We build servo axes for a large maker of packaging machines, which reviews its terms and forecast with us every year. We need an AC servo motor that drives an axis directly and reports its position.

1. Volume is 10,000 a year. Longer, stronger versions may follow and should reuse most of the tooling.
2. Our drive gives three phases at up to 460 V, 2.4 A lasting and 7.1 A peak (currents are crest values). From this we need 1.58 N m at stall, 3.61 N m peak, 5000 rpm and 0.77 kW. Rotor inertia: at most 0.6 kg cm².
3. The machine has a 100 mm bolt circle for four M6 screws in 7 mm holes, and takes an 80 j6 pilot up to 3 mm high. Its hub needs a 16 k6 shaft end that reaches 40 mm from the mounting face, a keyway for a 5 x 5 x 25 key and an M5 end thread.
4. At the middle of the shaft end, the load is 353 N radial at 5000 rpm, or 610 N radial with a 353 N push toward the motor at 1000 rpm. Bearing life: 20,000 hours.
5. Feedback is absolute over 4096 turns, with 1024 sine and cosine periods a turn. The sensor must be replaceable without disturbing the shaft bearings.
6. Our cables have M23 plugs, 9-way for power and 17-way for signals. Each must be able to leave toward the shaft, the rear or the outer side.
7. The drive needs a contact that opens when any phase overheats.
8. Limits: 160 mm behind the mounting face in any connector position, 100 mm wide with the connectors along the axis, 100 mm above the axis, 3 kg.
9. IP50, −30 to 70 °C. A standard shaft seal must be addable later.
10. Shaft bearings must be standard sizes.

The maker has machining, winding, varnishing, potting and assembly in house, and suppliers for castings, forgings, mouldings, pressings, extrusions, sintered parts, sheet metal, circuit boards and coatings.

**Design reasoning**

## What the shaft and the drive ask

The front bearing's centre lies 14 mm behind the mounting face and the rear one's 83 mm behind, a span of 69 mm. The load acts 20 mm in front.

- 1000 rpm: front 610 × 103/69 = 911 N, rear 610 × 34/69 = 301 N.
- 5000 rpm: front 527 N, rear 174 N.
- Shaft bending at the front bearing: 610 × 34 = 20.7 N m, or 43 MPa at 17 mm diameter. Even tripled by notches and the press fit, it stays below the 250 MPa or so that C45 bears in rotating bending.

Eight poles at 5000 rpm need 333 Hz, so the stator is laminated. The rotor's core is too, because the stator's slots ripple its flux.

## Choices that set the layout

| Choice | Taken | Alternative | Why it loses |
|---|---|---|---|
| Rotor | 37.4 mm over magnets, 25.4 mm stack | 50 mm, 14 mm stack, same D²L | as solid steel the pack alone has 0.67 kg cm², over the limit; ours has 0.38 |
| Stator | twelve separate teeth, wound singly | one-piece stack, needle-wound | the slots open only about 1.5 mm; a needle and its travel need about 3 mm |
| Frame | extrusion between two end castings | one cast housing with flange | each longer version needs a new housing die |
| Front bearing | 6303 | 6203 | about 15,000 h at the 1000 rpm load |
| Winding joints | buried in resin | left in air | about 3.2 mm between solder pads, where 460 V asks 4 to 5 mm in ordinary dirt |

From the mounting face rearward come the front bearing (7 to 21 mm), the winding's resin (25.8 to 76.3), the rear bearing (78 to 88), the encoder (from 95) and the cover's end (128).

## Torque from a 39 mm bore

The stator bore is 39 mm and the rotor 38 mm over its glass band, so the running gap is 0.5 mm. Four coils of 144 turns in series form a phase. The estimate, still to be tested, is 1.59 N m at 2.4 A and 3.8 N m at 7.1 A when hot, with 320 V rms of back-EMF between lines at 5000 rpm when cold. Each coil has 12.8 m of 0.5 mm wire, about 1.14 ohm, so stall loss is 3 × 1.70² × 4.56 = 40 W cold. Resin carries that heat toward the housing. At 150 °C, where the switches open, it is 60 W; whether housing and machine shed that in 70 °C air must be worked out before release.

The magnets sit between low ribs on the core. One weighs 6.2 g and pulls outward with 0.0062 × 0.017 × 524² = 29 N at full speed; glue and the 0.3 mm glass band hold it. An aluminium ring at each end is drilled for balance.

## Holding a steel ring in a hot aluminium housing

The welded ring of teeth is 0.09 to 0.14 mm larger than its 80 mm bore. At 180 °C the bore grows 160 × 23.5e-6 × 80 = 0.30 mm, and the ring drops in. In service aluminium outgrows steel by 11.5e-6 × 80 = 0.0009 mm per degree, so the lightest fit is gone near 120 °C. A 3 mm pin in a tooth's notch therefore carries the torque: 3.61/0.038 = 95 N.

At −30 °C the tightest fit grows to 0.19 mm. The housing's hoop stress then averages up to 160 MPa, against a yield of 170 MPa, and is higher in the 3.1 mm walls at the bolt hollows. Unless a stress calculation clears them, the fit or the walls must change.

## Bearings and thrust

The front bearing locates the shaft. It enters the flange from the front and is held by a circlip with a selected shim. The rear bearing, a 6201, slides in its bore against a wave washer: 2.0 mm × 49 N/mm = 98 N, or 70 to 105 N over the bands. It is small enough to pass through the stator bore with the rotor.

Beyond the washer's force, a push on the shaft is held only by the front inner ring's press fit. With the least 0.007 mm of interference the pressure is about 24 MPa, which holds about 1.4 kN at a friction of 0.1, against 353 − 70 = 283 N.

Catalogue ratings of 13.5 and 6.9 kN give:

- front at 1000 rpm: equivalent load 0.56 × 911 + 1.85 × 283 = 1034 N, or 37,000 h
- front at 5000 rpm: 527 N, or 56,000 h
- rear at 5000 rpm: 0.56 × 174 + 1.95 × 105 = 302 N, or 40,000 h

## Pieces and processes

| Piece | Material | Process |
|---|---|---|
| Front flange | A380 | die-cast, turned, drilled |
| Stator housing | 6063-T6 | extruded, sawn, bored, tapped |
| Rear housing | A356 | gravity die-cast, turned, milled |
| Rear cover | A380 | die-cast, turned |
| Shaft | C45 | turned, knurled, milled, ground |
| Balance rings | 6061-T6 | turned |
| Rotor and stator sheets | M400-50A, 0.5 mm | stamped, interlocked in the die |
| Tooth insulators | PPS-GF40 | injection-moulded |
| Connection board | FR4 | etched, drilled |
| Lead grommets | silicone | moulded |

At 10,000 motors a year the teeth use 6 million sheets, so the die must deliver finished packs. One moulded cap serves both ends of a tooth; its peg and wire slots stand idle in front.

The flange and cover are thin enough for pressure die casting. The rear housing has about 10 mm of metal under the connectors for blind threads, and thick places round its bores. A gravity die with risers feeds these, at the price of mass and sawing.

Bought parts include bearings, circlips, magnets, wire, aramid slot paper, resin, thermal switches, encoder, connectors, O-rings and screws.

## Leads and connectors

A ring board links each phase's four coils and forms the star point. Resin covers it by 4 mm. Three phase leads and two switch leads pass through grommets in the rear bearing wall, then rise through 17.5 mm holes into the swivelling connectors. The grommets keep twist off the joints. Three 150 °C switches in series, one on each phase, feed the overheat contact. Earth has its own lug and screw in the rear housing.

## Assembly and service

1. Wind the teeth, weld them into a ring, and solder on the board. Test here, because no joint can be reached later.
2. Shrink the housing on, its pin in a tooth's notch, then pot with the rear end up.
3. Build and balance the rotor, and press it into the flange's bearing with the inner ring supported.
4. Screw on the rear housing, then guide rotor and flange in from the front.
5. Fit earth lug, encoder, connectors and cover.

For service, four screws free the cover. The encoder then comes off its 8 mm stub by one central and two outer screws, and the new one is aligned to the rotor.

## Check against the brief

| Need | Verdict |
|---|---|
| Volume, longer versions | met: end castings, extrusion section, sheets and caps carry over |
| Torque, speed, power | to be tested; the stall estimate has under 1% in hand; 0.77 kW asks 1.47 N m at 5000 rpm, whose voltage and iron loss are yet to be worked out; a shortfall of torque asks a longer stack, and one of voltage fewer turns on it as well |
| Inertia 0.6 kg cm² | met by estimate: about 0.5 |
| Machine and hub interfaces | met if the buyer accepts socket heads on the two upper screws: four 7 mm holes on 100 mm, pilot 2.8 mm high, 16 mm diameter from 5.3 to 40 mm in front of the face, keyway 5 mm wide and 26 mm long at full depth, M5 thread; the pilot is held to +0.012/−0.007 mm and the shaft end to +0.012/+0.001 mm, since bands only 0.001 mm wider would miss j6 and k6 |
| Shaft load, 20,000 h | met by calculation; the grease isn't specified yet, and its life at running temperature must be calculated, then tested |
| Feedback, replaceable sensor | met: 4096 turns, 1024 periods; the encoder has its own bearings |
| Cable plugs, directions | met: M23, 9 and 17 ways; at least 273 degrees each with the neighbour turned outward, stopped inward by it |
| Overheat contact | met |
| 160 mm behind the face | met: 144 mm at the worst connector angle |
| 100 mm wide, 100 mm high | met: 89.4 and 86.7 mm |
| 3 kg | met: 2.7 kg |
| IP50 | to be tested |
| −30 to 70 °C | to be tested, once the housing's stress at −30 °C and the winding's heat at 70 °C are worked out; FKM O-rings stiffen below about −20 °C, so those of the housings, the cover and under the connector bases are silicone, which tears more easily in assembly, and the connectors are ordered with NBR seals rated for −30 °C; the test at −30 °C must run with all of these before the motor's release |
| Later shaft seal | room met: 7.25 mm of 47 mm bore for a 17 x 47 x 7 seal; its lip runs at 4.5 m/s and asks about 55 HRC, so the C45 seat must be induction-hardened, which isn't specified yet |
| Standard bearings | met |

Trade-offs, of which the last is the buyer's to accept:

- A push above the washer's 70 to 105 N moves the shaft by the front bearing's axial play, of the order of 0.1 mm.
- A potted winding can't be repaired.
- The connector pad stands behind the two upper mounting screws, so they need socket heads and an angled key; the hollows in the stator housing are too narrow for a spanner. The screws belong to the machine, so this stays open until the buyer, who must be asked, accepts these heads.

design.py (build123d, millimetres) builds the pieces and their assembly, and ends with product, the parts list, where each made piece names the folder of its shop programs. Its other words: bodies: what moves as one, the first standing still; joins: how the copies of a body hold; joints: a tree, each at 0 in the pose drawn; after: joints that move first; holds_by: the pair that keeps a setting, or hand, or load; stops: copies that meet at the end of a range; cables: drawn only; order: each copy with the way it comes from, and how far; show: about six seconds of the product at work; stands: false if it is held, hung or bolted down; mounted: what a wall, door or bench holds; part_of: the larger machine; yearly: how many are made in a year; spec: the ratings, loads, sizes and flows of such a product; drives: what moves each axis; tools: tool points with their payload; tolerances: datums, sizes and fits that matter, by piece. Part 1 of 3:

FILE: design.py
"""AC servo motor, 100 mm bolt circle, 25.4 mm stack: 460 V, 5000 rpm, 1.58 N m, 12 teeth and 8 poles.

The round pieces are built about their own Z axis, which becomes the motor's axis, x; their Y points to the connectors.
Stations along the axis (names that end in _AT) count from the mounting face, and are negative toward the rear.
"""
import math
from functools import cache

from build123d import *


# ---- Common to the castings and the fastenings
STOCK = 0.5  # cast on faces that are machined
LEAD_IN, PLATE_TAPER = 0.5, 0.996
EDGE_BREAK = 0.4  # round the cut faces of the flange and both housings, where a hand meets them
CLEAR_M4, CLEAR_M3 = 4.5, 3.4
TIE_CIRCLE = 94  # the screws that hold flange and rear housing to the stator housing
FRONT_TIES, REAR_TIES = (30, 120, 210, 300), (30, 150, 240, 300)  # degrees round the axis
TIE_LENGTH, TIE_THREAD, TIE_DRILLED = 12, 11, 14
SPIGOT_LENGTH, SPIGOT_PLAY = 6, 0.04  # the bands of spigot and bore make it 0.01 to 0.07 at both bearings
CORD, GROOVE_WIDE, GROOVE_DEEP, GROOVE_FROM = 1.5, 2.1, 1.15, 2  # the O-rings and their grooves
SEAL_UNDER, SEAL_STRETCH = 3, 0.5  # a ring's bore under the bore that it seals, and its stretch on the spigot

# ---- Front flange: IEC 60072-1 FF100, with an 80 j6 pilot
SQUARE, SQUARE_R, FLANGE_T, FLANGE_DRAFT = 89.4, 6, 9.9, 1.5
AXIS_HEIGHT = SQUARE / 2
BOLT_CIRCLE, BOLT_HOLE = 100, 7
PILOT_D, PILOT_H, PILOT_BORE = 80, 2.8, 72
HUB_D, HUB_H = 53.4, 2.5
POCKET_FLOOR, POCKET_IN, POCKET_OUT = -9, 30.2, 35
LEDGE = [(27.1, -2, 1.5), (29.7, -4, 1)]  # the hub widens round the bearing: radius, depth and blend of the ledge's root and edge
RIB_TOP, RIB_STEP, RIB_STEP_R, RIB_WIDE = -0.5, 1.2, 29.3, (17.4, 21.6)  # width at the hub and at the pilot
EJECTOR_D, EJECTOR_R, EJECTOR_APART = 5.2, 32.6, 9
NOTCH_FLOOR, NOTCH_R, NOTCH_SLOPE = -5.9, 3.8, 44
FLANGE_WALL, FLANGE_BACK_R, FLANGE_HUB_R, WEB_T = 3, 35, 27, 2.6  # the hollow back
CHANNEL, CORNER_HOLLOW = (40, 42.4), (22.6, 38, 3.2)  # they core out the plate: two radii; x, y and radius
FRONT_BEARING = (17, 47, 14)  # 6303-2RS; the same bore takes the optional 17 x 47 x 7 shaft seal
FRONT_BEARING_AT, FRONT_SHOULDER_D = -7, 41
FRONT_RING_D, FRONT_SEAL_D = 26, 41
BORE_CLIP = dict(t=1.75, lug=6.4, b=4.4, hole=2.5, groove=49.5, slot=1.85, gap=10.5)  # DIN 472, 47 x 1.75
BORE_CLIP_TURN = 98
SHIM_BORE, SHIM_T = 37, 0.5  # DIN 988, 37 x 47: chosen in steps of 0.05 to fill the room between the outer ring and the circlip
BORE_CLIP_FACE = FRONT_BEARING_AT + SHIM_T + BORE_CLIP["t"]  # it lies on the front flank of its groove

# ---- Stator housing
HOUSING_AT, HOUSING_END = -FLANGE_T, -85
HOUSING_L = HOUSING_AT - HOUSING_END
FLAT, RIB_HALF, HOLLOW_R = 44.3, 27.7, 9.5  # half across the flats, half a rib, the hollows that clear the bolts
VEE_FLOOR, VEE = 41, (10.2, 14.6, 16.2, 19)  # the grooves in each side: their floor, and their four edges over the axis
FRONT_BORE, STATOR_BORE = 78, 80
KEY_PIN_D, KEY_PIN_L, KEY_PIN_SUNK = 3, 6, 0.1  # it stands in the lowest tooth's notch, under the rating plate
LABEL_L, LABEL_H, LABEL_T, LABEL_R, LABEL_AT = 35, 19.4, 0.15, 2.5, -61.2

# ---- Rear housing and cover
REAR_L, PLATE_T = 35.5, 3
REAR_STOCK, CAST_R = 1.1, 1.6  # stock and inside radius for a gravity die, which suits the heavy walls round its bore
PAD_TOP, PAD_HALF, PAD_DRAFT = 44.7, 36, 1.2  # the pad is cast with draft, under the gate, and milled flat
REAR_PLATE = [(PAD_HALF, PAD_TOP), (PAD_HALF, RIB_HALF, 2), (FLAT, RIB_HALF, 1), (FLAT, 19), (43.5, 15), (FLAT, 11.5), (FLAT, -12), (43.5, -16),
              (43.5, -RIB_HALF, 2), (RIB_HALF, -RIB_HALF, HOLLOW_R), (RIB_HALF, -FLAT, 2)]
REAR_WIDE = [(PAD_HALF, PAD_TOP), (PAD_HALF, 22.5), (37.6, 19.4), (43.5, 19.4, 2.5), (43.5, 15), (FLAT, 11.5), (FLAT, -12), (43.5, -16),
             (43.5, -RIB_HALF, 2), (33, -RIB_HALF, 4), (19.5, -37.3, 3), (18.5, -FLAT, 2)]  # behind the plate
REAR_NARROW = [(34.6, PAD_TOP), (34.6, 21), (36.1, 16.8), (42.3, 16.8, 2.5), (42.3, 13.7), (42.4, 13.2), (42.4, -13.7), (42.3, -14.2),
               (42.3, -25.4, 2), (32, -26, 4), (18.3, -36, 3), (17.3, -42.7, 2)]  # at the cover
CHAMBER_D, CHAMBER_FLOOR_D, COVER_BORE = 69.8, 67.8, 72  # the encoder's room
REAR_BEARING, REAR_RING_D = (12, 32, 10), 18.4  # 6201
REAR_BEARING_AT, REAR_HUB_D, REAR_SHOULDER_D, REAR_SPIGOT_BORE = -78, 39, 25, 72
WAVE_OD, WAVE_ID, WAVE_T, WAVE_FREE, WAVE_HIGH = 31.6, 25, 0.4, 3.8, 1.8  # 49 N/mm: 70 to 105 N over the bands of the lengths and the bearings' play
REAR_WEBS, REAR_WEB_T = (0, 90, 180, 240, 300), 4
WINDOWS, WINDOW_R, WINDOW_WIDE, WINDOW_ARC = (58, 122), 28, 7.5, 26  # for the leads
LEAD_D, SIGNAL_D, TIE_STRAP = 1.5, 0.9, (2.5, 1)  # the leads that come from the winding, the encoder's wires and their tie
LEAD_WAYS, LEAD_GRIP, GROMMET_LIPS = (-8, 0, 8), 0.1, (0.8, 0.3)  # degrees from a window's middle; the front lip takes the pull
BOSS_R, BOSS_D, BOSS_AT, MOUNT_BOSSES, EARTH_BOSS = 29.7, 8, -96, (90, 270), 200
BOSS_SCREW, BOSS_THREAD, BOSS_DRILLED = 6, 7.3, 8.5
COVER_AT, COVER_T, COVER_H, COVER_INSIDE_D = HOUSING_END - REAR_L, 2, 7.5, 64.6
DOME_D, DOME_DRAFT = 64, 0.15  # its wall is upright but for the draft, so that the lathe can hold it
COVER_HALF = [(32.6, 40, 4.5), (32.6, 21, 3), (39.5, 10, 8), (39.5, -13, 8), (41.6, -18, 3), (41.6, -24.4, 3.5), (31.5, -25, 4), (16.5, -36, 3), (11, -40, 5)]
COVER_SCREWS = [(side * x, y) for x, y in ((28.5, 32.5), (37.8, -20.6)) for side in (1, -1)]
COVER_SCREW_D, COVER_SCREW_L, COVER_PILOT, COVER_DRILLED = 2.9, 9.5, 2.6, 9  # the pilot for ST2.9 in cast aluminium
PRY_AT, PRY_DEEP = 41.5, 1  # two spot faces under the cover's edge, for a blade to lift it off its O-ring

# ---- Shaft: 16 k6 x 40 with a DIN 6885 keyway, and a DIN 332-D M5 centre. The 5 x 5 x 25 key goes in with the machine's hub.
SHAFT_D, SHAFT_END, SHOULDER_AT = 16, 40, 3.3
KEYWAY_WIDE, KEYWAY_DEEP, KEYWAY_L, KEYWAY_CUTTER, KEYWAY_TURN = 5, 3, 26, 25, -80
END_THREAD, END_THREAD_L, END_DRILLED = 5, 12.5, 17
END_TIGHT = 0.006  # the shaft end is drawn in the middle of k6
FRONT_TIGHT, REAR_TIGHT = 0.011, 0.005  # the bearing seats: m5 in front, where the fit alone holds a push on the shaft, and k5 behind
CORE_TIGHT, RING_TIGHT = 0.02, 0.05  # the core's seat before it is knurled, and the balance rings' plain seats
COLLAR_D, FRONT_RING_BORE, CORE_BORE, REAR_RING_BORE, NECK_D = 23, 21, 20, 18, 17  # each piece passes the seats behind its own
STUB_D, STUB_PLAY, STUB_AT, STUB_L, STUB_THREAD, STUB_DRILLED = 8, 0.01, -95, 10, 10, 13  # the encoder's seat, 8 g6
SHAFT_CLIP = dict(t=1, lug=3.3, b=1.8, hole=1.7, wide=3.4, groove=11.5, slot=1.1, gap=3.3)  # DIN 471, 12 x 1

# ---- Rotor and stator
STACK, SHEETS, SHEET_T, STACK_AT = 25.4, 50, 0.5, -48  # the sheets' coating fills the rest of the stack
LOCK_D, LOCK_H = 1.5, 0.25  # half-sheared pegs, by which the die stacks the sheets into packs, true to one sheet in length
POLES, TEETH, FIRST_TOOTH = 8, 12, 120
CORE_D, CORE_RIB, CORE_LOCKS, CORE_ROOM = 31, (1.7, 0.7), 4, 26  # the room between the balance rings takes the longest pack
MAGNET_OD, MAGNET_WIDE = 37.4, 10.2  # at this width its two edges cog against each other: 2.6% of the rating from peak to peak when cold, 1.1% when hot
GLUE, BAND_OD, RING_T, RING_CHAMFER = 0.05, 38, 2.5, 0.4
STATOR_ID, TOOTH_HALF, TIP_AT, TIP_HALF, YOKE_AT = 39, 2.7, 21, 4.5, 34.6
TONGUE_R, TONGUE_AT, TONGUE_PLAY = 1, 37.8, 0.03  # the teeth butt on the flats beside it
TOOTH_LOCKS, DOWEL_AT, DOWEL_HOLE, NOTCH_AT, KEY_PLAY = (24.5, 32.5), (36.3, 5.5), 1.5, 38, 0.1
# The ring is welded in a sizing collet and gauged to +0.02, so it is 0.09 to 0.14 tight. That centres it; the least of it is gone at 120 C, and the key pin carries the torque.
SHRINK_TIGHT = 0.09
PAPER_T, PAPER_OVER, PAPER_LAP = 0.2, 2.5, (25, 31)  # the slot liner: how far it stands out of the stack, and where its flaps overlap
CAP_T, CAP_R, CAP_WALL, CAP_DRAFT, DOWEL_L = 3.5, 1, 1.3, 0.6, 2  # the insulator on each end of a tooth
INNER_CHEEK, OUTER_CHEEK, FOOT_END = (1.2, 4.9, 6.5), (2, 8.3, 10), 37.6  # thickness, half width and height
PEG_D, PEG_H = 1.5, 4.5  # it meets the board before the terminals do
TERMINAL_SIDE, TERMINAL_L, TERMINAL_SEAT, TERMINAL_SUNK = 0.64, 9.5, 0.85, 4  # a square post in a round hole: only its corners cut in, so the cheek doesn't split
TERMINAL_Y, WIRE_SLOT = 4, (3, 2.5)  # each stands in a slot of this width and depth
COIL_BUILD, WIRE_D = (2.2, 5.4), 0.56  # depth at tip and yoke; the 0.5 wire over its enamel
BOARD_OD, BOARD_ID, BOARD_T, LEAD_PAD_HOLE, TERMINAL_HOLE, PEG_HOLE = 77, 56, 1.6, 1.3, 1.2, 1.6
POT_COVER = 4  # resin over the board's rear face: no pad, post or solder joint lies in air
LEAD_RISE = 5.5  # how far a lead rises from its pad or switch as it turns aside
SWITCH, SWITCH_X, SWITCH_LEAD = (5.5, 10, 2.4), 24.6, 1.5  # its size, where it lies on a coil, and its leads from its middle
SLOT_ANGLE = 360 / TEETH
TOOTH_ANGLES = [FIRST_TOOTH + k * SLOT_ANGLE for k in range(TEETH)]
PHASE_TEETH = (2, 1, 0)  # the first tooth of U, V and W: fed in this order, the shaft turns clockwise as seen from its end (IEC 60034-8)
SWITCH_ANGLES = TOOTH_ANGLES[-3:]  # a coil of each phase
STACK_FRONT, STACK_REAR = STACK_AT + STACK / 2, STACK_AT - STACK / 2
SHEET_PITCH = (STACK - SHEET_T) / (SHEETS - 1)
POT_FRONT, POT_REAR = STACK / 2 + CAP_T + COIL_BUILD[1] + 0.6, STACK / 2 + OUTER_CHEEK[2] + BOARD_T + POT_COVER
BOARD_AT = STACK_REAR - OUTER_CHEEK[2]
COIL_IN, COIL_OUT, COIL_HALF = TIP_AT + PAPER_T, YOKE_AT - PAPER_T, TOOTH_HALF + PAPER_T
COIL_SLOPE = math.atan((COIL_BUILD[1] - COIL_BUILD[0]) / (COIL_OUT - COIL_IN))
PEG_X, WIRE_SLOT_FLOOR = YOKE_AT + OUTER_CHEEK[0] / 2, OUTER_CHEEK[2] - WIRE_SLOT[1]
TERMINALS = [(PEG_X, side * TERMINAL_Y) for side in (-1, 1)]  # a coil's start and finish
DOWELS = [(DOWEL_AT[0], side * DOWEL_AT[1]) for side in (-1, 1)]

# ---- Encoder
ENCODER_D, ENCODER_L, ENCODER_HUB_D, ENCODER_SHAFT_D, ENCODER_WEB = 50, 19.4, 37, 12, 4
MOUNT_T, MOUNT_RING, MOUNT_LEG, MOUNT_WING, MOUNT_FAST = 0.25, (19.7, 24.3), (10, 8), 7.4, 2  # ring radii, a leg's width and length, and how much of it is fast on the body
PLUG, PLUG_R, PLUG_TURN, PLUG_PITCH, PLUG_LOOP = (3, 11.5, 4), 18.5, 58, 1.25, 9.5
ENCODER_BACK = BOSS_AT - ENCODER_L

# ---- Connectors: M23 x 1 rotatable angled receptacles on a 28 mm flange. Their mouths face their own -X.
SWIVEL_AT, SWIVEL_Y, POWER_TURN, FEEDBACK_TURN = -102, 20, 30, 20
BASE, BASE_HOLES, BASE_SEAT, BASE_H, COLLAR_TOP = 28, 22.6, 4.3, 10.4, 12.8
PAD_HOLE, PAD_RECESS, PAD_WAY, PAD_WAY_DEEP = 20, 2.5, 17.5, 25
BASE_SCREW, BASE_THREAD, BASE_DRILLED = 10, 6.5, 7.5
BASE_SEAL, WIRE_BORE, SOCKET_D, SOCKET_TOP = 21.5, 17, 20, 18
SWIVEL_WIRE, SWIVEL_RING_AT, SWIVEL_CORD, SWIVEL_SEAL_AT = 1, 14.2, 1, 16.4  # the ring that keeps the elbow on, and its seal
UPRIGHT_D, BODY_D, BARREL_HEIGHT = 25, 26.8, 26.9
BODY_END, BODY_BACK, MOUTH, CAP_SCREW_X, CAP_TOP = -23.4, 15.2, -40.6, 10.3, (40.6, 42)
BARREL_THREAD, BARREL_ROOT, BARREL_BORE, BARREL_SEAL_AT, POWER_NOSE = 23, 21.6, 19.4, -26.8, 4.5
INSERT_BACK, INSERT_FACE = -18, -29
BARREL_TAIL = [(BODY_END, 10.5), (-20, 10.5), (-20, 11.2), (INSERT_BACK, 11.2)]  # the bead by which the cap holds it
INSERT_BEAD = [(INSERT_BACK, 10.2), (-19, 10.2), (-19, BARREL_BORE / 2)]
CAP_SCREW_L, CAP_THREAD = 12, 5
FLUTES = ((23, 0), (37, 4.5), (50, 4.5))  # degrees over the level, and where each ends


def polar(radius, angle):
    return radius * math.cos(math.radians(angle)), radius * math.sin(math.radians(angle))


POWER_PINS = [polar(5.6, angle) for angle in (165, 115, 65, 15)]  # A, B, C, D: U, V, W and earth
SPARE_PINS = [(0, 0), *(polar(5.6, angle) for angle in (210, 250, 290, 330))]
SIGNAL_PINS = [*(polar(6.3, 90 + k * 360 / 11) for k in range(11)), *(polar(3.2, 90 + k * 72) for k in range(5)), (0, 0)]
BASE_CORNERS = [(x * BASE_HOLES / 2, y * BASE_HOLES / 2) for x in (1, -1) for y in (1, -1)]
UP = (Align.CENTER, Align.CENTER, Align.MIN)
DOWN = (Align.CENTER, Align.CENTER, Align.MAX)


# ---------------------------------------------------------------- Sketches that many pieces use
def outline(corners, plane=Plane.XY):
    """A polygon through corners (x, y) or (x, y, radius)."""
    with BuildSketch(plane) as sketch:
        Polygon(*[corner[:2] for corner in corners], align=None)
        for x, y, radius in (corner for corner in corners if len(corner) == 3):
            fillet(sketch.vertices().sort_by_distance((x, y, 0))[0], radius)
    return sketch.sketch


def section(corners):
    """Half a section (radius, z), to be revolved about Z."""
    return outline(corners, Plane.XZ)


def level(z):
    return Plane.XY.offset(z)


def left_and_right(half):
    return [*half, *[(-x, *rest) for x, *rest in reversed(half)]][::-1]


def above_and_below(half):
    return [*half, *[(x, -y, *rest) for x, y, *rest in reversed(half)]][::-1]


def drafted_plate(corners, parting, face):
    """Both outlines of a cast plate, which narrows from the parting to its other face."""
    return [outline(corners, level(parting)), outline([(PLATE_TAPER * x, PLATE_TAPER * y, *radius) for x, y, *radius in corners], level(face))]


def spigot(diameter, face, way):
    """The turned outside of a spigot with its O-ring groove, from the face that it stands on to its lead-in."""
    r = (diameter - SPIGOT_PLAY) / 2
    steps = [(r, 0), (r, GROOVE_FROM), (r - GROOVE_DEEP, GROOVE_FROM), (r - GROOVE_DEEP, GROOVE_FROM + GROOVE_WIDE), (r, GROOVE_FROM + GROOVE_WIDE),
             (r, SPIGOT_LENGTH - LEAD_IN), (r - LEAD_IN, SPIGOT_LENGTH)]
    return [(radius, face + way * z) for radius, z in steps]


def cast_spigot(radius, face, end, root):
    """A spigot as cast, with its draft and a rounded root."""
    foot = radius + 0.3 + root
    return section([(0, face - 0.5), (foot, face - 0.5), (foot, face), (radius + 0.3, face, root), (radius, end), (0, end)])


def spigot_cut(diameter, face, way, inside, outside):
    """All that the lathe takes off round a spigot: the face, the spigot and its end."""
    end = face + way * SPIGOT_LENGTH
    return section([(outside, face), *spigot(diameter, face, way), (inside, end), (inside, end + way * 2), (outside, end + way * 2)])


def drilled(diameter, depth, thread=None, thread_depth=0):
    """A blind hole down from z = 0, with the drill's point, and its thread at the major diameter."""
    r = diameter / 2
    top = [(thread / 2, 0), (thread / 2, -thread_depth), (r, -thread_depth)] if thread else [(r, 0)]
    with BuildPart() as hole:
        revolve(section([(0, 0), *top, (r, -depth), (0, -depth - r / math.tan(math.radians(70)))]), Axis.Z)
    return hole.part


def cut_face(solid, plane):
    """The widest face that lies in this plane."""
    faces = [face for face in solid.faces().filter_by(plane) if abs(plane.to_local_coords(face.center()).Z) < 0.001]
    return max(faces, key=lambda face: face.bounding_box().diagonal)


def rim(solid, plane):
    return cut_face(solid, plane).outer_wire()


def ties(angles, z=0):
    return [(*polar(TIE_CIRCLE / 2, angle), z) for angle in angles]


# ---------------------------------------------------------------- Front flange
FRONT_SEAT_END = FRONT_BEARING_AT - FRONT_BEARING[2]
FLANGE_PARTING = -FLANGE_T - STOCK
FLANGE_HUB_END = FRONT_SEAT_END - FLANGE_WALL


def notch(radius, z):
    """The recess for a screw head, open to the flange's edge."""
    x, y = polar(TIE_CIRCLE / 2, FRONT_TIES[1])
    slope, edge = math.radians(NOTCH_SLOPE), SQUARE / 2 + 2
    apex = y - radius / math.tan((math.pi / 2 - slope) / 2)
    return outline([(x - radius, edge), (x - radius, apex, radius), (x - radius + (edge - apex) / math.tan(slope), edge)], level(z))


def rib_plan(grow, z):
    """A diagonal rib of the face, drawn along X."""
    return outline(above_and_below([(HUB_D / 2 - 3, RIB_WIDE[0] / 2 + grow), (PILOT_BORE / 2 + 1, RIB_WIDE[1] / 2 + grow)]), level(z))


def plate_hollow(shrink, z):
    """A channel in the back of the plate from one screw to the next, wider beside the bolt; the stator housing covers it."""
    inner, outer = CHANNEL[0] + shrink, CHANNEL[1] - shrink
    with BuildSketch(level(z)) as hollow:
        SlotArc(Edge.make_circle((inner + outer) / 2, start_angle=FRONT_TIES[0] + 6.5, end_angle=FRONT_TIES[1] - 8), outer - inner)
        with Locations(CORNER_HOLLOW[:2]):
            SlotCenterToCenter(CORNER_HOLLOW[2], 2 * (CORNER_HOLLOW[2] - shrink), rotation=-25)
    return hollow.sketch


@cache
def flange_bore_core():
    """The room that the die's core leaves in the hub."""
    r, shoulder = FRONT_BEARING[1] / 2, FRONT_SHOULDER_D / 2
    with BuildPart() as core:
        revolve(section([(0, HUB_H), (r - 0.25, HUB_H), (r - 1.05, FRONT_SEAT_END + STOCK), (shoulder, FRONT_SEAT_END + STOCK),
                         (shoulder - 0.3, FLANGE_HUB_END), (0, FLANGE_HUB_END)]), Axis.Z)
    return core.part


@cache
def flange_back_cores():
    """The hollows behind the diagonal ribs, and in the plate beside each bolt."""
    floor, top = POCKET_FLOOR - FLANGE_WALL, RIB_TOP - FLANGE_WALL
    with BuildPart() as channel:
        loft([plate_hollow(0, FLANGE_PARTING), plate_hollow(0.35, -FLANGE_WALL - 1)], ruled=True)
        fillet(channel.edges().group_by(Axis.Z)[-1], 0.6)
    with BuildPart() as cores:
        with PolarLocations(0, 4, 45):
            add(Solid.make_loft([rib_plan(-2.2, floor).wire(), rib_plan(-2.9, top).wire()]))
        revolve(section([(FLANGE_HUB_R + 0.7, floor), (FLANGE_BACK_R, floor), (FLANGE_BACK_R - 0.6, top, 1), (FLANGE_HUB_R + 1.3, top, 1)]), Axis.Z, mode=Mode.INTERSECT)
        with PolarLocations(0, 4):
            add(channel.part)
    return cores.part


@cache
def flange_casting():
    back, end, spigot_r, top = POCKET_FLOOR - FLANGE_WALL, -FLANGE_T - SPIGOT_LENGTH - STOCK, FRONT_BORE / 2, PILOT_H + STOCK
    with BuildPart() as ribs:
        with PolarLocations(0, 4, 45):
            add(Solid.make_loft([rib_plan(1.2, POCKET_FLOOR - 1).wire(), rib_plan(-0.2, HUB_H).wire()]))
        revolve(section([(0, POCKET_FLOOR - 1), (SQUARE, POCKET_FLOOR - 1), (SQUARE, RIB_TOP), (RIB_STEP_R, RIB_TOP), (RIB_STEP_R - 0.3, RIB_STEP), (0, RIB_STEP)]),
                Axis.Z, mode=Mode.INTERSECT)  # their stepped tops
    with BuildPart() as pockets:
        revolve(section([(HUB_D / 2, HUB_H), *LEDGE, (POCKET_IN, POCKET_FLOOR, 1.5), (POCKET_OUT, POCKET_FLOOR, 1.5), (PILOT_BORE / 2, top),
                         (PILOT_BORE / 2, top + 1), (HUB_D / 2, top + 1)]), Axis.Z)
        add(ribs.part, mode=Mode.SUBTRACT)
        rib_roots = [edge for edge in pockets.edges() if edge.bounding_box().min.Z < RIB_TOP - 3 and edge.geom_type != GeomType.CIRCLE and abs(edge.center().Y) > 1]
        fillet(rib_roots, 0.8)
    with BuildPart() as casting:
        with BuildSketch(level(FLANGE_PARTING)):
            RectangleRounded(SQUARE, SQUARE, SQUARE_R)
        extrude(amount=FLANGE_T + 2 * STOCK, taper=FLANGE_DRAFT)
        revolve(section([(0, STOCK), (PILOT_D / 2 + 0.6, STOCK), (PILOT_D / 2 + 0.4, top), (HUB_D / 2 + 1, top), (HUB_D / 2 + 1, HUB_H), (0, HUB_H)]), Axis.Z)
        revolve(section([(0, FLANGE_PARTING), (spigot_r + 0.65, FLANGE_PARTING), (spigot_r + 0.35, end), (FLANGE_BACK_R + 0.4, end), (FLANGE_BACK_R, back),
                         (FLANGE_HUB_R + 0.7, back), (FLANGE_HUB_R, FLANGE_HUB_END, 1), (0, FLANGE_HUB_END)]), Axis.Z)  # spigot and hub
        with BuildSketch(level(back)):
            with PolarLocations((FLANGE_HUB_R + FLANGE_BACK_R + 1) / 2, 4):
                Rectangle(FLANGE_BACK_R - FLANGE_HUB_R + 1.5, WEB_T)
        extrude(amount=-FLANGE_WALL, taper=4)  # webs behind the pockets
        add(pockets.part, mode=Mode.SUBTRACT)
        with Locations([(*polar(EJECTOR_R, 45 + 90 * k + side * EJECTOR_APART), RIB_TOP) for k in range(4) for side in (1, -1)]):
            Cone(EJECTOR_D / 2 - 0.05, EJECTOR_D / 2, 0.25, align=DOWN, mode=Mode.SUBTRACT)
        with PolarLocations(0, 4):
            add(Solid.make_loft([notch(NOTCH_R, NOTCH_FLOOR).wire(), notch(NOTCH_R + 0.45, STOCK).wire()]), mode=Mode.SUBTRACT)
        add([flange_bore_core(), flange_back_cores()], mode=Mode.SUBTRACT)
        with Locations([(*polar(BOLT_CIRCLE / 2, angle), FLANGE_PARTING) for angle in range(45, 360, 90)]):
            Cone(BOLT_HOLE / 2 - 0.85, BOLT_HOLE / 2 - 0.25, FLANGE_T + 2 * STOCK, align=UP, mode=Mode.SUBTRACT)
    return casting.part


@cache
def flange_turned():
    r, groove, slot_end = FRONT_BEARING[1] / 2, BORE_CLIP["groove"] / 2, BORE_CLIP_FACE - BORE_CLIP["slot"]
    with BuildPart() as flange:
        add(flange_casting())
        revolve(spigot_cut(FRONT_BORE, -FLANGE_T, -1, FLANGE_BACK_R - 1, SQUARE), Axis.Z, mode=Mode.SUBTRACT)
        revolve(section([(SQUARE, 0), (PILOT_D / 2, 0), (PILOT_D / 2, PILOT_H - LEAD_IN), (PILOT_D / 2 - LEAD_IN, PILOT_H), (PILOT_BORE / 2 - 1, PILOT_H),
                         (PILOT_BORE / 2 - 1, PILOT_H + 2), (SQUARE, PILOT_H + 2)]), Axis.Z, mode=Mode.SUBTRACT)
        revolve(section([(0, HUB_H), (r + LEAD_IN, HUB_H), (r, HUB_H - LEAD_IN), (r, BORE_CLIP_FACE), (groove, BORE_CLIP_FACE), (groove, slot_end), (r, slot_end),
                         (r, FRONT_SEAT_END), (0, FRONT_SEAT_END)]), Axis.Z, mode=Mode.SUBTRACT)
    return flange.part


def make_front_flange():
    with BuildPart() as flange:
        add(flange_turned())
        with PolarLocations(BOLT_CIRCLE / 2, 4, 45):
            Hole(BOLT_HOLE / 2)
        chamfer(flange.edges().filter_by(GeomType.CIRCLE).filter_by(lambda edge: math.isclose(edge.radius, BOLT_HOLE / 2)), EDGE_BREAK)
        chamfer(cut_face(flange.part, level(PILOT_H)).inner_wires().edges(), EDGE_BREAK)
        for z in (0, -FLANGE_T):
            chamfer(rim(flange.part, level(z)).edges(), EDGE_BREAK)
        with Locations(ties(FRONT_TIES)):
            Hole(CLEAR_M4 / 2)
    return flange.part


# ---------------------------------------------------------------- Stator housing
def housing_corners():
    upper = [(FLAT, VEE[0], 0.8), (VEE_FLOOR, VEE[1], 0.8), (VEE_FLOOR, VEE[2], 0.8), (FLAT, VEE[3], 0.8), (FLAT, RIB_HALF, 1), (RIB_HALF, RIB_HALF, HOLLOW_R), (RIB_HALF, FLAT, 2)]
    return left_and_right([*upper[::-1], *[(x, -y, radius) for x, y, radius in upper]])


def make_stator_housing():
    front, rear, shoulder = FRONT_BORE / 2, STATOR_BORE / 2, STACK_FRONT - HOUSING_AT
    with BuildPart() as housing:
        extrude(outline(housing_corners()), amount=HOUSING_L, dir=(0, 0, -1))
        chamfer(housing.edges().filter_by(Plane.XY), EDGE_BREAK)
        revolve(section([(0, 0), (front + LEAD_IN, 0), (front, -1), (front, shoulder), (rear, shoulder), (rear, 1 - HOUSING_L), (rear + LEAD_IN, -HOUSING_L), (0, -HOUSING_L)]),
                Axis.Z, mode=Mode.SUBTRACT)  # the stator stops on the shoulder
        with Locations(ties(FRONT_TIES)):
            add(drilled(3.3, TIE_DRILLED, 4, TIE_THREAD), mode=Mode.SUBTRACT)
        with Locations(ties(REAR_TIES, -HOUSING_L)):
            add(drilled(3.3, TIE_DRILLED, 4, TIE_THREAD), rotation=(180, 0, 0), mode=Mode.SUBTRACT)
        with Locations(Location((0, -FLAT, STACK_AT - HOUSING_AT), (90, 0, 0))):
            Hole(KEY_PIN_D / 2, KEY_PIN_L)
    return housing.part


def make_key_pin():
    """Its grooved half is driven into the housing's wall. The plain end clocks the stator, and bears 95 N at the peak torque."""
    with BuildPart() as pin:
        Cylinder(KEY_PIN_D / 2, KEY_PIN_L, align=UP)
        chamfer(pin.edges().filter_by(GeomType.CIRCLE), 0.3)
    return pin.part


# ---------------------------------------------------------------- Rear housing: z = 0 is its face on the stator housing
REAR_HUB_TOP = SPIGOT_LENGTH + REAR_STOCK
REAR_SEAT_END = REAR_BEARING_AT - HOUSING_END - REAR_BEARING[2] - WAVE_HIGH
REAR_HUB_END = REAR_SEAT_END - 3
BOSS_TOP = BOSS_AT - HOUSING_END
BOSSES = [polar(BOSS_R, angle) for angle in (*MOUNT_BOSSES, EARTH_BOSS)]
PRY_NOTCHES = [(0, side * PRY_AT) for side in (1, -1)]
SWIVELS = [(side * SWIVEL_Y, SWIVEL_AT - HOUSING_END) for side in (-1, 1)]  # x and z on the pad
COVER_FACE = Plane((0, 0, -REAR_L), x_dir=(1, 0, 0), z_dir=(0, 0, -1))
PAD_FACE = Plane((0, PAD_TOP, SWIVELS[0][1]), x_dir=(1, 0, 0), z_dir=(0, 1, 0))


@cache
def rear_chamber():
    """The encoder's room as cast, round the back of the hub and three bosses."""
    with BuildPart() as chamber:
        revolve(section([(0, -REAR_L - REAR_STOCK), (CHAMBER_D / 2, -REAR_L - REAR_STOCK), (CHAMBER_FLOOR_D / 2, -PLATE_T, CAST_R), (REAR_HUB_D / 2, -PLATE_T, CAST_R),
                         (REAR_HUB_D / 2 - 0.5, REAR_HUB_END, 1), (0, REAR_HUB_END)]), Axis.Z)
        with BuildSketch(level(-PLATE_T)):
            for angle in (*MOUNT_BOSSES, EARTH_BOSS):
                with Locations(polar(BOSS_R + BOSS_D / 2, angle)):
                    SlotCenterToCenter(BOSS_D, BOSS_D + 1, rotation=angle)
        extrude(amount=BOSS_TOP - REAR_STOCK + PLATE_T, taper=3.5, mode=Mode.SUBTRACT)
    return chamber.part


@cache
def rear_bore_core():
    r, shoulder = REAR_BEARING[1] / 2 - REAR_STOCK, REAR_SHOULDER_D / 2
    with BuildPart() as core:
        revolve(section([(0, REAR_HUB_TOP), (r, REAR_HUB_TOP), (r - 0.5, REAR_SEAT_END + REAR_STOCK, CAST_R), (shoulder, REAR_SEAT_END + REAR_STOCK),
                         (shoulder - 0.3, REAR_HUB_END), (0, REAR_HUB_END)]), Axis.Z)
    return core.part


def window(angle, grow=0, z=0):
    with BuildSketch(level(z)) as plan:
        SlotArc(Edge.make_circle(WINDOW_R, start_angle=angle - WINDOW_ARC / 2, end_angle=angle + WINDOW_ARC / 2), WINDOW_WIDE + 2 * grow)
    return plan.sketch


def rear_pockets():
    """The hollows between spigot, hub and webs."""
    with BuildPart() as pockets:
        with BuildSketch(level(REAR_HUB_TOP)) as plan:
            Circle(REAR_SPIGOT_BORE / 2)
            Circle(REAR_HUB_D / 2, mode=Mode.SUBTRACT)
            for angle in REAR_WEBS:
                Rectangle(REAR_SPIGOT_BORE, REAR_WEB_T, angle, align=(Align.MIN, Align.CENTER), mode=Mode.SUBTRACT)
            fillet(plan.vertices(), 2 * CAST_R)
        extrude(amount=-REAR_HUB_TOP, taper=3)
        fillet(pockets.edges().group_by(Axis.Z)[0], CAST_R)
    return pockets.part


@cache
def rear_casting():
    def with_stock(half, draft):
        return left_and_right([(half[0][0], PAD_TOP + REAR_STOCK + draft), *half[1:]])

    with BuildPart() as casting:
        loft([outline(with_stock(REAR_WIDE, PAD_DRAFT), level(-PLATE_T)), outline(with_stock(REAR_NARROW, 0), level(-REAR_L - REAR_STOCK))], ruled=True)
        loft(drafted_plate(with_stock(REAR_PLATE, PAD_DRAFT), -PLATE_T, REAR_STOCK), ruled=True)
        revolve(cast_spigot(STATOR_BORE / 2 + REAR_STOCK, REAR_STOCK, REAR_HUB_TOP, CAST_R), Axis.Z)  # with the hub
        for room in (rear_pockets(), rear_chamber(), rear_bore_core()):
            add(room, mode=Mode.SUBTRACT)
        for angle in WINDOWS:
            extrude(window(angle), amount=-PLATE_T, taper=5, mode=Mode.SUBTRACT)
    return casting.part


@cache
def rear_faced():
    r, cover = REAR_BEARING[1] / 2, COVER_BORE / 2
    with BuildPart() as housing:
        add(rear_casting())
        revolve(spigot_cut(STATOR_BORE, 0, 1, REAR_SPIGOT_BORE / 2 - 1, SQUARE), Axis.Z, mode=Mode.SUBTRACT)
        revolve(section([(0, REAR_HUB_TOP), (r + LEAD_IN, REAR_HUB_TOP), (r, REAR_HUB_TOP - LEAD_IN), (r, REAR_SEAT_END), (0, REAR_SEAT_END)]), Axis.Z, mode=Mode.SUBTRACT)
        revolve(section([(0, -REAR_L - 2), (SQUARE, -REAR_L - 2), (SQUARE, -REAR_L), (cover + LEAD_IN, -REAR_L), (cover, 1 - REAR_L),
                         (cover, SPIGOT_LENGTH + 0.5 - REAR_L), (0, SPIGOT_LENGTH + 0.5 - REAR_L)]), Axis.Z, mode=Mode.SUBTRACT)
        split(bisect_by=PAD_FACE, keep=Keep.BOTTOM)
    return housing.part


def make_rear_housing():
    with BuildPart() as housing:
        add(rear_faced())
        rims = [edge for plane in (Plane.XY, COVER_FACE, PAD_FACE) for edge in rim(housing.part, plane).edges()]
        chamfer([edge for edge in housing.edges() if edge in rims], EDGE_BREAK)
        with Locations([(x, y, BOSS_TOP) for x, y in BOSSES]):
            Cylinder(BOSS_D / 2, 2, align=DOWN, mode=Mode.SUBTRACT)  # spot faces
            add(drilled(2.5, BOSS_DRILLED, 3, BOSS_THREAD), rotation=(180, 0, 0), mode=Mode.SUBTRACT)
        with Locations([(x, y, -REAR_L) for x, y in COVER_SCREWS]):
            add(drilled(COVER_PILOT, COVER_DRILLED), rotation=(180, 0, 0), mode=Mode.SUBTRACT)
        with Locations([(x, y, -REAR_L) for x, y in PRY_NOTCHES]):
            Cylinder(BOSS_D / 2, PRY_DEEP, align=UP, mode=Mode.SUBTRACT)
        with Locations(ties(REAR_TIES)):
            Cylinder(CLEAR_M4 / 2, PLATE_T, align=DOWN, mode=Mode.SUBTRACT)
        for x, z in SWIVELS:
            with Locations(Location((x, PAD_TOP, z), (-90, 0, 0))):
                Cylinder(PAD_HOLE / 2, PAD_RECESS, align=DOWN, mode=Mode.SUBTRACT)
                add(drilled(PAD_WAY, PAD_WAY_DEEP), mode=Mode.SUBTRACT)  # the leads' way into the chamber
                with Locations(BASE_CORNERS):
                    add(drilled(2.5, BASE_DRILLED, 3, BASE_THREAD), mode=Mode.SUBTRACT)
    return housing.part


# ---------------------------------------------------------------- Rear cover: z = 0 is its face on the rear housing
@cache
def cover_hollow():
    inner, top, dome = COVER_INSIDE_D / 2, SPIGOT_LENGTH + STOCK, DOME_D / 2 - COVER_T
    with BuildPart() as hollow:
        revolve(section([(0, top), (inner + 0.2, top), (inner - 0.1, 2, 1.5), (dome, 0, 1.5), (dome - 0.35, COVER_T - COVER_H, 1), (0, COVER_T - COVER_H)]), Axis.Z)
    return hollow.part


@cache
def cover_casting():
    r = COVER_BORE / 2
    with BuildPart() as casting:
        loft(drafted_plate(left_and_right(COVER_HALF), STOCK, -COVER_T), ruled=True)
        revolve(section([(0, -1), (r, -1), (r, -COVER_T), (DOME_D / 2, -COVER_T, 0.6), (DOME_D / 2 - DOME_DRAFT, -COVER_H, 1.2), (0, -COVER_H)]), Axis.Z)
        revolve(cast_spigot(r + 0.35, STOCK, SPIGOT_LENGTH + STOCK, 0.6), Axis.Z)
        add(cover_hollow(), mode=Mode.SUBTRACT)
        with Locations([(x, y, -COVER_T) for x, y in COVER_SCREWS]):
            Cone(CLEAR_M3 / 2 + 0.1, CLEAR_M3 / 2 - 0.1, COVER_T + STOCK, align=UP, mode=Mode.SUBTRACT)
    return casting.part


def make_rear_cover():
    with BuildPart() as cover:
        add(cover_casting())
        revolve(spigot_cut(COVER_BORE, 0, 1, 0, SQUARE), Axis.Z, mode=Mode.SUBTRACT)
    return cover.part


# ---------------------------------------------------------------- Rotor
COLLAR_END = STACK_FRONT + RING_T
CORE_SEAT_END = STACK_FRONT - CORE_ROOM
RING_SEAT_END = CORE_SEAT_END - RING_T - 1
SHAFT_CLIP_AT = REAR_BEARING_AT - REAR_BEARING[2]
STUB_END = STUB_AT - STUB_L
END_SEAT_D = SHAFT_D + END_TIGHT
FRONT_SEAT_D, REAR_SEAT_D, CORE_SEAT_D, STUB_SEAT_D = FRONT_BEARING[0] + FRONT_TIGHT, REAR_BEARING[0] + REAR_TIGHT, CORE_BORE + CORE_TIGHT, STUB_D - STUB_PLAY
FRONT_RING_SEAT_D, REAR_RING_SEAT_D = FRONT_RING_BORE + RING_TIGHT, REAR_RING_BORE + RING_TIGHT
RELIEF_WIDE, RELIEF_DEEP = 2, 0.2  # where the grinding wheel runs out


def shaft_front(stock=0):
    """(radius, z) from the shaft's end to the collar; stock is left on the seats for grinding."""
    end, seat, collar = END_SEAT_D / 2 + stock, FRONT_SEAT_D / 2 + stock, COLLAR_D / 2
    return [(SHAFT_D / 2 - 0.8, SHAFT_END), (end, SHAFT_END - 0.8 - stock), (end, SHOULDER_AT - 1.6 * stock), (seat, SHOULDER_AT - 0.8 - 1.6 * stock),
            (seat, FRONT_SEAT_END), (collar - LEAD_IN, FRONT_SEAT_END), (collar, FRONT_SEAT_END - LEAD_IN)]


def shaft_rear(stock=0):
    """(radius, z) from the encoder's end to the collar."""
    stub, seat, neck, core = STUB_SEAT_D / 2 + stock, REAR_SEAT_D / 2 + stock, NECK_D / 2, CORE_SEAT_D / 2
    rear, front = REAR_RING_SEAT_D / 2, FRONT_RING_SEAT_D / 2
    return [(STUB_SEAT_D / 2 - LEAD_IN, STUB_END), (stub, STUB_END + LEAD_IN + stock), (stub, STUB_AT), (REAR_SEAT_D / 2 - 0.4, STUB_AT), (seat, STUB_AT + 0.8 + 2 * stock),
            (seat, REAR_BEARING_AT), (neck - LEAD_IN, REAR_BEARING_AT), (neck, REAR_BEARING_AT + LEAD_IN), (neck, RING_SEAT_END),
            (rear, RING_SEAT_END + 1), (rear, CORE_SEAT_END), (core - 0.1, CORE_SEAT_END), (core, CORE_SEAT_END + LEAD_IN), (core, STACK_FRONT),
            (front, STACK_FRONT + LEAD_IN), (front, COLLAR_END), (COLLAR_D / 2, COLLAR_END)]


SHAFT_GROOVES = [(SHAFT_D - 2 * RELIEF_DEEP, SHOULDER_AT, RELIEF_WIDE), (FRONT_BEARING[0] - 2 * RELIEF_DEEP, FRONT_SEAT_END, RELIEF_WIDE),
                 (REAR_BEARING[0] - 2 * RELIEF_DEEP, REAR_BEARING_AT - RELIEF_WIDE, RELIEF_WIDE), (STUB_D - 2 * RELIEF_DEEP, STUB_AT - RELIEF_WIDE, RELIEF_WIDE),
                 (SHAFT_CLIP["groove"], SHAFT_CLIP_AT - SHAFT_CLIP["slot"], SHAFT_CLIP["slot"])]  # diameter, lower z, width

def make_shaft():
    floor, run_out = SHAFT_D / 2 - KEYWAY_DEEP, SHAFT_END - KEYWAY_L
    with BuildPart() as shaft:
        revolve(section([(0, SHAFT_END), *shaft_front(), *shaft_rear()[::-1], (0, STUB_END)]), Axis.Z)  # the rotor's seat is knurled and drawn smooth
        for diameter, z, wide in SHAFT_GROOVES:
            revolve(section([(diameter / 2, z), (COLLAR_D, z), (COLLAR_D, z + wide), (diameter / 2, z + wide)]), Axis.Z, mode=Mode.SUBTRACT)
        with BuildSketch(Plane.XZ):
            with Locations((floor + KEYWAY_CUTTER / 2, run_out + KEYWAY_L)):
                SlotCenterToCenter(2 * KEYWAY_L, KEYWAY_CUTTER, rotation=90)
        extrude(amount=KEYWAY_WIDE / 2, both=True, mode=Mode.SUBTRACT)
        with Locations((0, 0, SHAFT_END)):
            add(drilled(4.2, END_DRILLED, END_THREAD, END_THREAD_L), mode=Mode.SUBTRACT)
            Cone(2, 3, 1.75, align=DOWN, mode=Mode.SUBTRACT)
        with Locations(Location((0, 0, STUB_END), (180, 0, 0))):
            add(drilled(3.3, STUB_DRILLED, 4, STUB_THREAD), mode=Mode.SUBTRACT)
            Cone(1.4, 2.4, 1.75, align=DOWN, mode=Mode.SUBTRACT)
    return shaft.part


def rotor_sheet():
    """A ring with a low rib between each two magnets."""
    with BuildSketch() as sheet:
        Circle(CORE_D / 2)
        with PolarLocations(CORE_D / 2, POLES, 180 / POLES):
            RectangleRounded(2 * CORE_RIB[1], CORE_RIB[0], 0.3)
        Circle(CORE_BORE / 2, mode=Mode.SUBTRACT)
    return sheet.sketch


def interlocked(sheet, locks):
    """A sheet with a peg on top and a pit under it at each lock. The die pierces them in a pack's end sheet, to part the packs; all are drawn alike."""
    with BuildPart() as lamination:
        extrude(sheet, amount=SHEET_T)
        with Locations(locks):
            Cylinder(LOCK_D / 2, SHEET_T + LOCK_H, align=UP)
            Cylinder(LOCK_D / 2, LOCK_H, align=UP, mode=Mode.SUBTRACT)
    return lamination.part


ROTOR_LOCKS = [polar((CORE_BORE + CORE_D) / 4, k * 360 / CORE_LOCKS) for k in range(CORE_LOCKS)]  # under the middle of a pole, where least flux runs


def make_rotor_lamination():
    return interlocked(rotor_sheet(), ROTOR_LOCKS)


def balance_ring(bore):
    """It is pressed against a shoulder of the shaft, and is drilled as the finished rotor's balance asks."""
    with BuildPart() as ring:
        Cylinder(MAGNET_OD / 2, RING_T, align=UP)
        Hole(bore / 2)
        chamfer(ring.edges().filter_by(GeomType.CIRCLE).group_by(SortBy.RADIUS)[0], RING_CHAMFER)
    return ring.part


def make_front_balance_ring():
    return balance_ring(FRONT_RING_BORE)


def make_rear_balance_ring():
    return balance_ring(REAR_RING_BORE)


def make_magnet():
    with BuildPart() as magnet:
        with BuildSketch():
            Circle(MAGNET_OD / 2)
            Circle(CORE_D / 2 + GLUE, mode=Mode.SUBTRACT)
            Rectangle(MAGNET_OD, MAGNET_WIDE, align=(Align.MIN, Align.CENTER), mode=Mode.INTERSECT)
        extrude(amount=STACK / 2 - GLUE, both=True)
    return magnet.part


def make_magnet_band():
    with BuildPart() as band:
        Cylinder(BAND_OD / 2, CORE_ROOM + 2 * RING_T, align=DOWN)
        Hole(MAGNET_OD / 2)
    return band.part


# ---------------------------------------------------------------- Stator: a tooth lies along its own X
def stator_sheet():
    """One tooth with its part of the yoke; a tongue on one side lies in the next one's groove."""
    half = SLOT_ANGLE / 2
    seam = [(x, x * math.tan(math.radians(half))) for x in (YOKE_AT, STATOR_BORE)]
    with BuildSketch() as sheet:
        add(outline(above_and_below([(STATOR_ID / 2 - 2, TIP_HALF - 0.5), (TIP_AT, TIP_HALF + 0.2, 0.3), (TIP_AT, TOOTH_HALF, 0.25), (YOKE_AT, TOOTH_HALF, 0.25), *seam])))
        Circle((STATOR_BORE + SHRINK_TIGHT) / 2, mode=Mode.INTERSECT)
        Circle(STATOR_ID / 2, mode=Mode.SUBTRACT)
        with Locations(polar(TONGUE_AT, half)):
            Circle(TONGUE_R)
        with Locations(polar(TONGUE_AT, -half)):
            Circle(TONGUE_R + TONGUE_PLAY, mode=Mode.SUBTRACT)
        with PolarLocations(STATOR_BORE / 2 + 0.6, 2, -half, 2 * SLOT_ANGLE):
            Circle(1, mode=Mode.SUBTRACT)  # the groove that takes the laser seam
        with Locations((NOTCH_AT, 0)):  # the winding machine holds the tooth by this notch, and the key pin stands in it
            RectangleRounded(2 * KEY_PIN_D, KEY_PIN_D + KEY_PLAY, 0.3, align=(Align.MIN, Align.CENTER), mode=Mode.SUBTRACT)
        with Locations(DOWELS):
            Circle(DOWEL_HOLE / 2, mode=Mode.SUBTRACT)
    return sheet.sketch


def make_stator_lamination():
    return interlocked(stator_sheet(), [(x, 0) for x in TOOTH_LOCKS])


def coil_build(x):
    return COIL_BUILD[0] + (x - COIL_IN) * math.tan(COIL_SLOPE)


def make_slot_liner():
    """One strip round a coil's side, unbroken against the iron. Its flaps stand open for winding, and are folded over the coil to part the phases."""
    def flank(x, layers):
        return x, COIL_HALF + coil_build(x) + layers * PAPER_T / math.cos(COIL_SLOPE)

    outer_end, inner_end = PAPER_LAP
    with BuildPart() as liner:
        extrude(outline([(TIP_AT, TOOTH_HALF, 0.3), (YOKE_AT, TOOTH_HALF, 0.3), flank(YOKE_AT, 2.1), flank(outer_end, 2.1), flank(outer_end, 1.1), flank(COIL_OUT, 1.1),
                         (COIL_OUT, COIL_HALF), (COIL_IN, COIL_HALF), flank(COIL_IN, 0), flank(inner_end, 0), flank(inner_end, 1), flank(TIP_AT, 1)]),
                amount=STACK / 2 + PAPER_OVER, both=True)
    return liner.part


CHEEKS = [(TIP_AT - INNER_CHEEK[0] / 2, *INNER_CHEEK), (PEG_X, *OUTER_CHEEK)]  # middle, thickness, half width and height


def insulator_hollow():
    """The cap is cored out, over the pegs of the end sheet."""
    with BuildPart() as hollow:
        with BuildSketch():
            with Locations(((TIP_AT + YOKE_AT) / 2, 0)):
                RectangleRounded(YOKE_AT - TIP_AT, 2 * (TOOTH_HALF - CAP_WALL), 0.5)
        extrude(amount=CAP_T - CAP_WALL, taper=2)
    return hollow.part


def make_tooth_insulator():
    """An end cap, which two dowels set on the tooth; z = 0 is the end of the stack. The rear one carries the coil's terminals."""
    lean, long, middle = CAP_T * math.tan(math.radians(CAP_DRAFT)), YOKE_AT - TIP_AT, (TIP_AT + YOKE_AT) / 2
    with BuildPart() as insulator:
        extrude(outline(left_and_right([(TOOTH_HALF - lean, CAP_T, CAP_R), (TOOTH_HALF, 0)]), Plane.YZ.offset(middle)), amount=long / 2 + 0.5, both=True)
        for x, thick, half, high in (*CHEEKS, ((YOKE_AT + FOOT_END) / 2, FOOT_END - YOKE_AT, OUTER_CHEEK[1], CAP_WALL)):
            with BuildSketch():
                with Locations((x, 0)):
                    Rectangle(thick, 2 * half)
            extrude(amount=high, taper=CAP_DRAFT)
        add(insulator_hollow(), mode=Mode.SUBTRACT)
        with BuildSketch(level(WIRE_SLOT_FLOOR)):
            with Locations(TERMINALS):
                Rectangle(2 * OUTER_CHEEK[0], WIRE_SLOT[0])
        extrude(amount=WIRE_SLOT[1], taper=-2, mode=Mode.SUBTRACT)
        with Locations([(x, y, WIRE_SLOT_FLOOR) for x, y in TERMINALS]):
            Hole(TERMINAL_SEAT / 2, TERMINAL_SUNK)
        with Locations((PEG_X, 0, OUTER_CHEEK[2])):
            Cone(PEG_D / 2, PEG_D / 2 - 0.05, PEG_H - 1, align=UP)
            with Locations((0, 0, PEG_H - 1)):
                Cone(PEG_D / 2 - 0.05, 0.3, 1, align=UP)
        with Locations(DOWELS):
            Cone(DOWEL_HOLE / 2 - 0.15, DOWEL_HOLE / 2 - 0.03, DOWEL_L, align=DOWN)
    return insulator.part


def make_terminal():
    with BuildPart() as pin:
        Box(TERMINAL_SIDE, TERMINAL_SIDE, TERMINAL_L, align=UP)
        chamfer(pin.edges().filter_by(Plane.XY), 0.2)
    return pin.part


def coil_turn(x, build):
    with BuildSketch(Plane.YZ.offset(x)) as turn:
        RectangleRounded(2 * (COIL_HALF + build), STACK + 2 * (CAP_T + build), CAP_R + build)
    return turn.sketch


@cache
def coil_outside():
    with BuildPart() as coil:
        loft([coil_turn(COIL_IN, COIL_BUILD[0]), coil_turn(COIL_OUT, COIL_BUILD[1])], ruled=True)
    return coil.part


def make_coil():
    """144 turns, drawn as the block that they fill to 71%: 1.59 N m at 2.4 A and 3.8 at 7.1 A when hot, 320 V of back-EMF at 5000 rpm."""
    with BuildPart() as coil:
        add(coil_outside())
        extrude(coil_turn(COIL_IN, 0), amount=COIL_OUT - COIL_IN, mode=Mode.SUBTRACT)
        with Locations([(x, y, -STACK / 2 - WIRE_SLOT_FLOOR - 0.1) for x, y in TERMINALS]):  # the winder wraps start and finish round the terminals
            Cylinder(TERMINAL_SEAT / 2 + WIRE_D, 3 * WIRE_D, align=DOWN)
            with Locations((-OUTER_CHEEK[0] / 2 - PAPER_T, 0, -0.4)):
                Cylinder(WIRE_D / 2, 1.2, rotation=(0, 90, 0))
            Box(TERMINAL_SIDE, TERMINAL_SIDE, 3 * WIRE_D, align=DOWN, mode=Mode.SUBTRACT)
    return coil.part


def on_tooth(angle, x, y=0):
    along, across = polar(x, angle), polar(y, angle + 90)
    return along[0] + across[0], along[1] + across[1]


LEAD_PAD_ANGLES = [TOOTH_ANGLES[k] - SLOT_ANGLE / 2 for k in PHASE_TEETH]  # U, V, W
LEAD_PADS = [polar(PEG_X, angle) for angle in LEAD_PAD_ANGLES]
PEG_HOLES = [polar(PEG_X, angle) for angle in TOOTH_ANGLES]
TERMINAL_PLACES = [on_tooth(angle, x, y) for angle in TOOTH_ANGLES for x, y in TERMINALS]
SWITCH_SEAT = Location((SWITCH_X, 0, -STACK / 2 - CAP_T - coil_build(SWITCH_X)), (0, math.degrees(COIL_SLOPE), 0))  # on the copper of a coil's rear end
SWITCH_TOP = (SWITCH_SEAT * Pos(0, 0, -SWITCH[2])).position


# The ways of the winding's leads, as (point, heading) from the mounting face. A jig holds the leads so while the resin cures.
def at_window(angle):
    return (*polar(WINDOW_R, angle), HOUSING_END + 1), (0, 0, -1)


def at_switch(k, side, way):
    return (*on_tooth(SWITCH_ANGLES[k], SWITCH_TOP.X, side * SWITCH_LEAD), STACK_AT + SWITCH_TOP.Z), (0, 0, way)


def phase_way(k):
    end, behind = at_window(WINDOWS[1] - LEAD_WAYS[k]), BOARD_AT - BOARD_T
    (x0, y0), (x1, y1, _) = LEAD_PADS[k], end[0]
    return [((x0, y0, behind), (0, 0, -1)), (((x0 + x1) / 2, (y0 + y1) / 2, behind - LEAD_RISE), (x1 - x0, y1 - y0, -2)), end]


def switch_way(k):
    side = 2 * k - 1
    return [at_switch(1 + side, side, -1), at_window(WINDOWS[0] + LEAD_WAYS[1 + side])]


def link_way(k):
    middle = SWITCH_ANGLES[k] + SLOT_ANGLE / 2
    return [at_switch(k, 1, -1), ((*polar(SWITCH_TOP.X, middle), STACK_AT + SWITCH_TOP.Z - LEAD_RISE), (*polar(1, middle + 90), 0)), at_switch(k + 1, -1, 1)]


PHASE_WAYS, SWITCH_WAYS, LINK_WAYS = [phase_way(k) for k in range(3)], [switch_way(k) for k in range(2)], [link_way(k) for k in range(2)]


def make_connection_board():
    """It links four coils to a phase and forms the star point."""
    with BuildPart() as board:
        with BuildSketch():
            Circle(BOARD_OD / 2)
            Circle(BOARD_ID / 2, mode=Mode.SUBTRACT)
            for places, diameter in ((TERMINAL_PLACES, TERMINAL_HOLE), (LEAD_PADS, LEAD_PAD_HOLE), (PEG_HOLES, PEG_HOLE)):
                with Locations(places):
                    Circle(diameter / 2, mode=Mode.SUBTRACT)
        extrude(amount=BOARD_T)
    return board.part


def make_thermal_switch():
    with BuildPart() as switch:
        Box(*SWITCH, align=DOWN)
        fillet(switch.edges().filter_by(Axis.Y), 0.6)
    return switch.part


def lead_room(way):
    """The room that a lead takes in the resin, from just inside what it starts on to just inside what it ends on."""
    (first, out), (last, into) = way[0], way[-1]
    start, end = Vector(first) - Vector(out) / 2, Vector(last) + Vector(into) / 2
    with BuildPart() as room:
        with BuildLine():
            Line(start, first)
            for (here, leaving), (there, arriving) in zip(way, way[1:]):
                Spline(here, there, tangents=(leaving, arriving))
            Line(last, end)
        with BuildSketch(Plane(start, z_dir=out)):
            Circle(LEAD_D / 2)
        sweep()
    return room.part
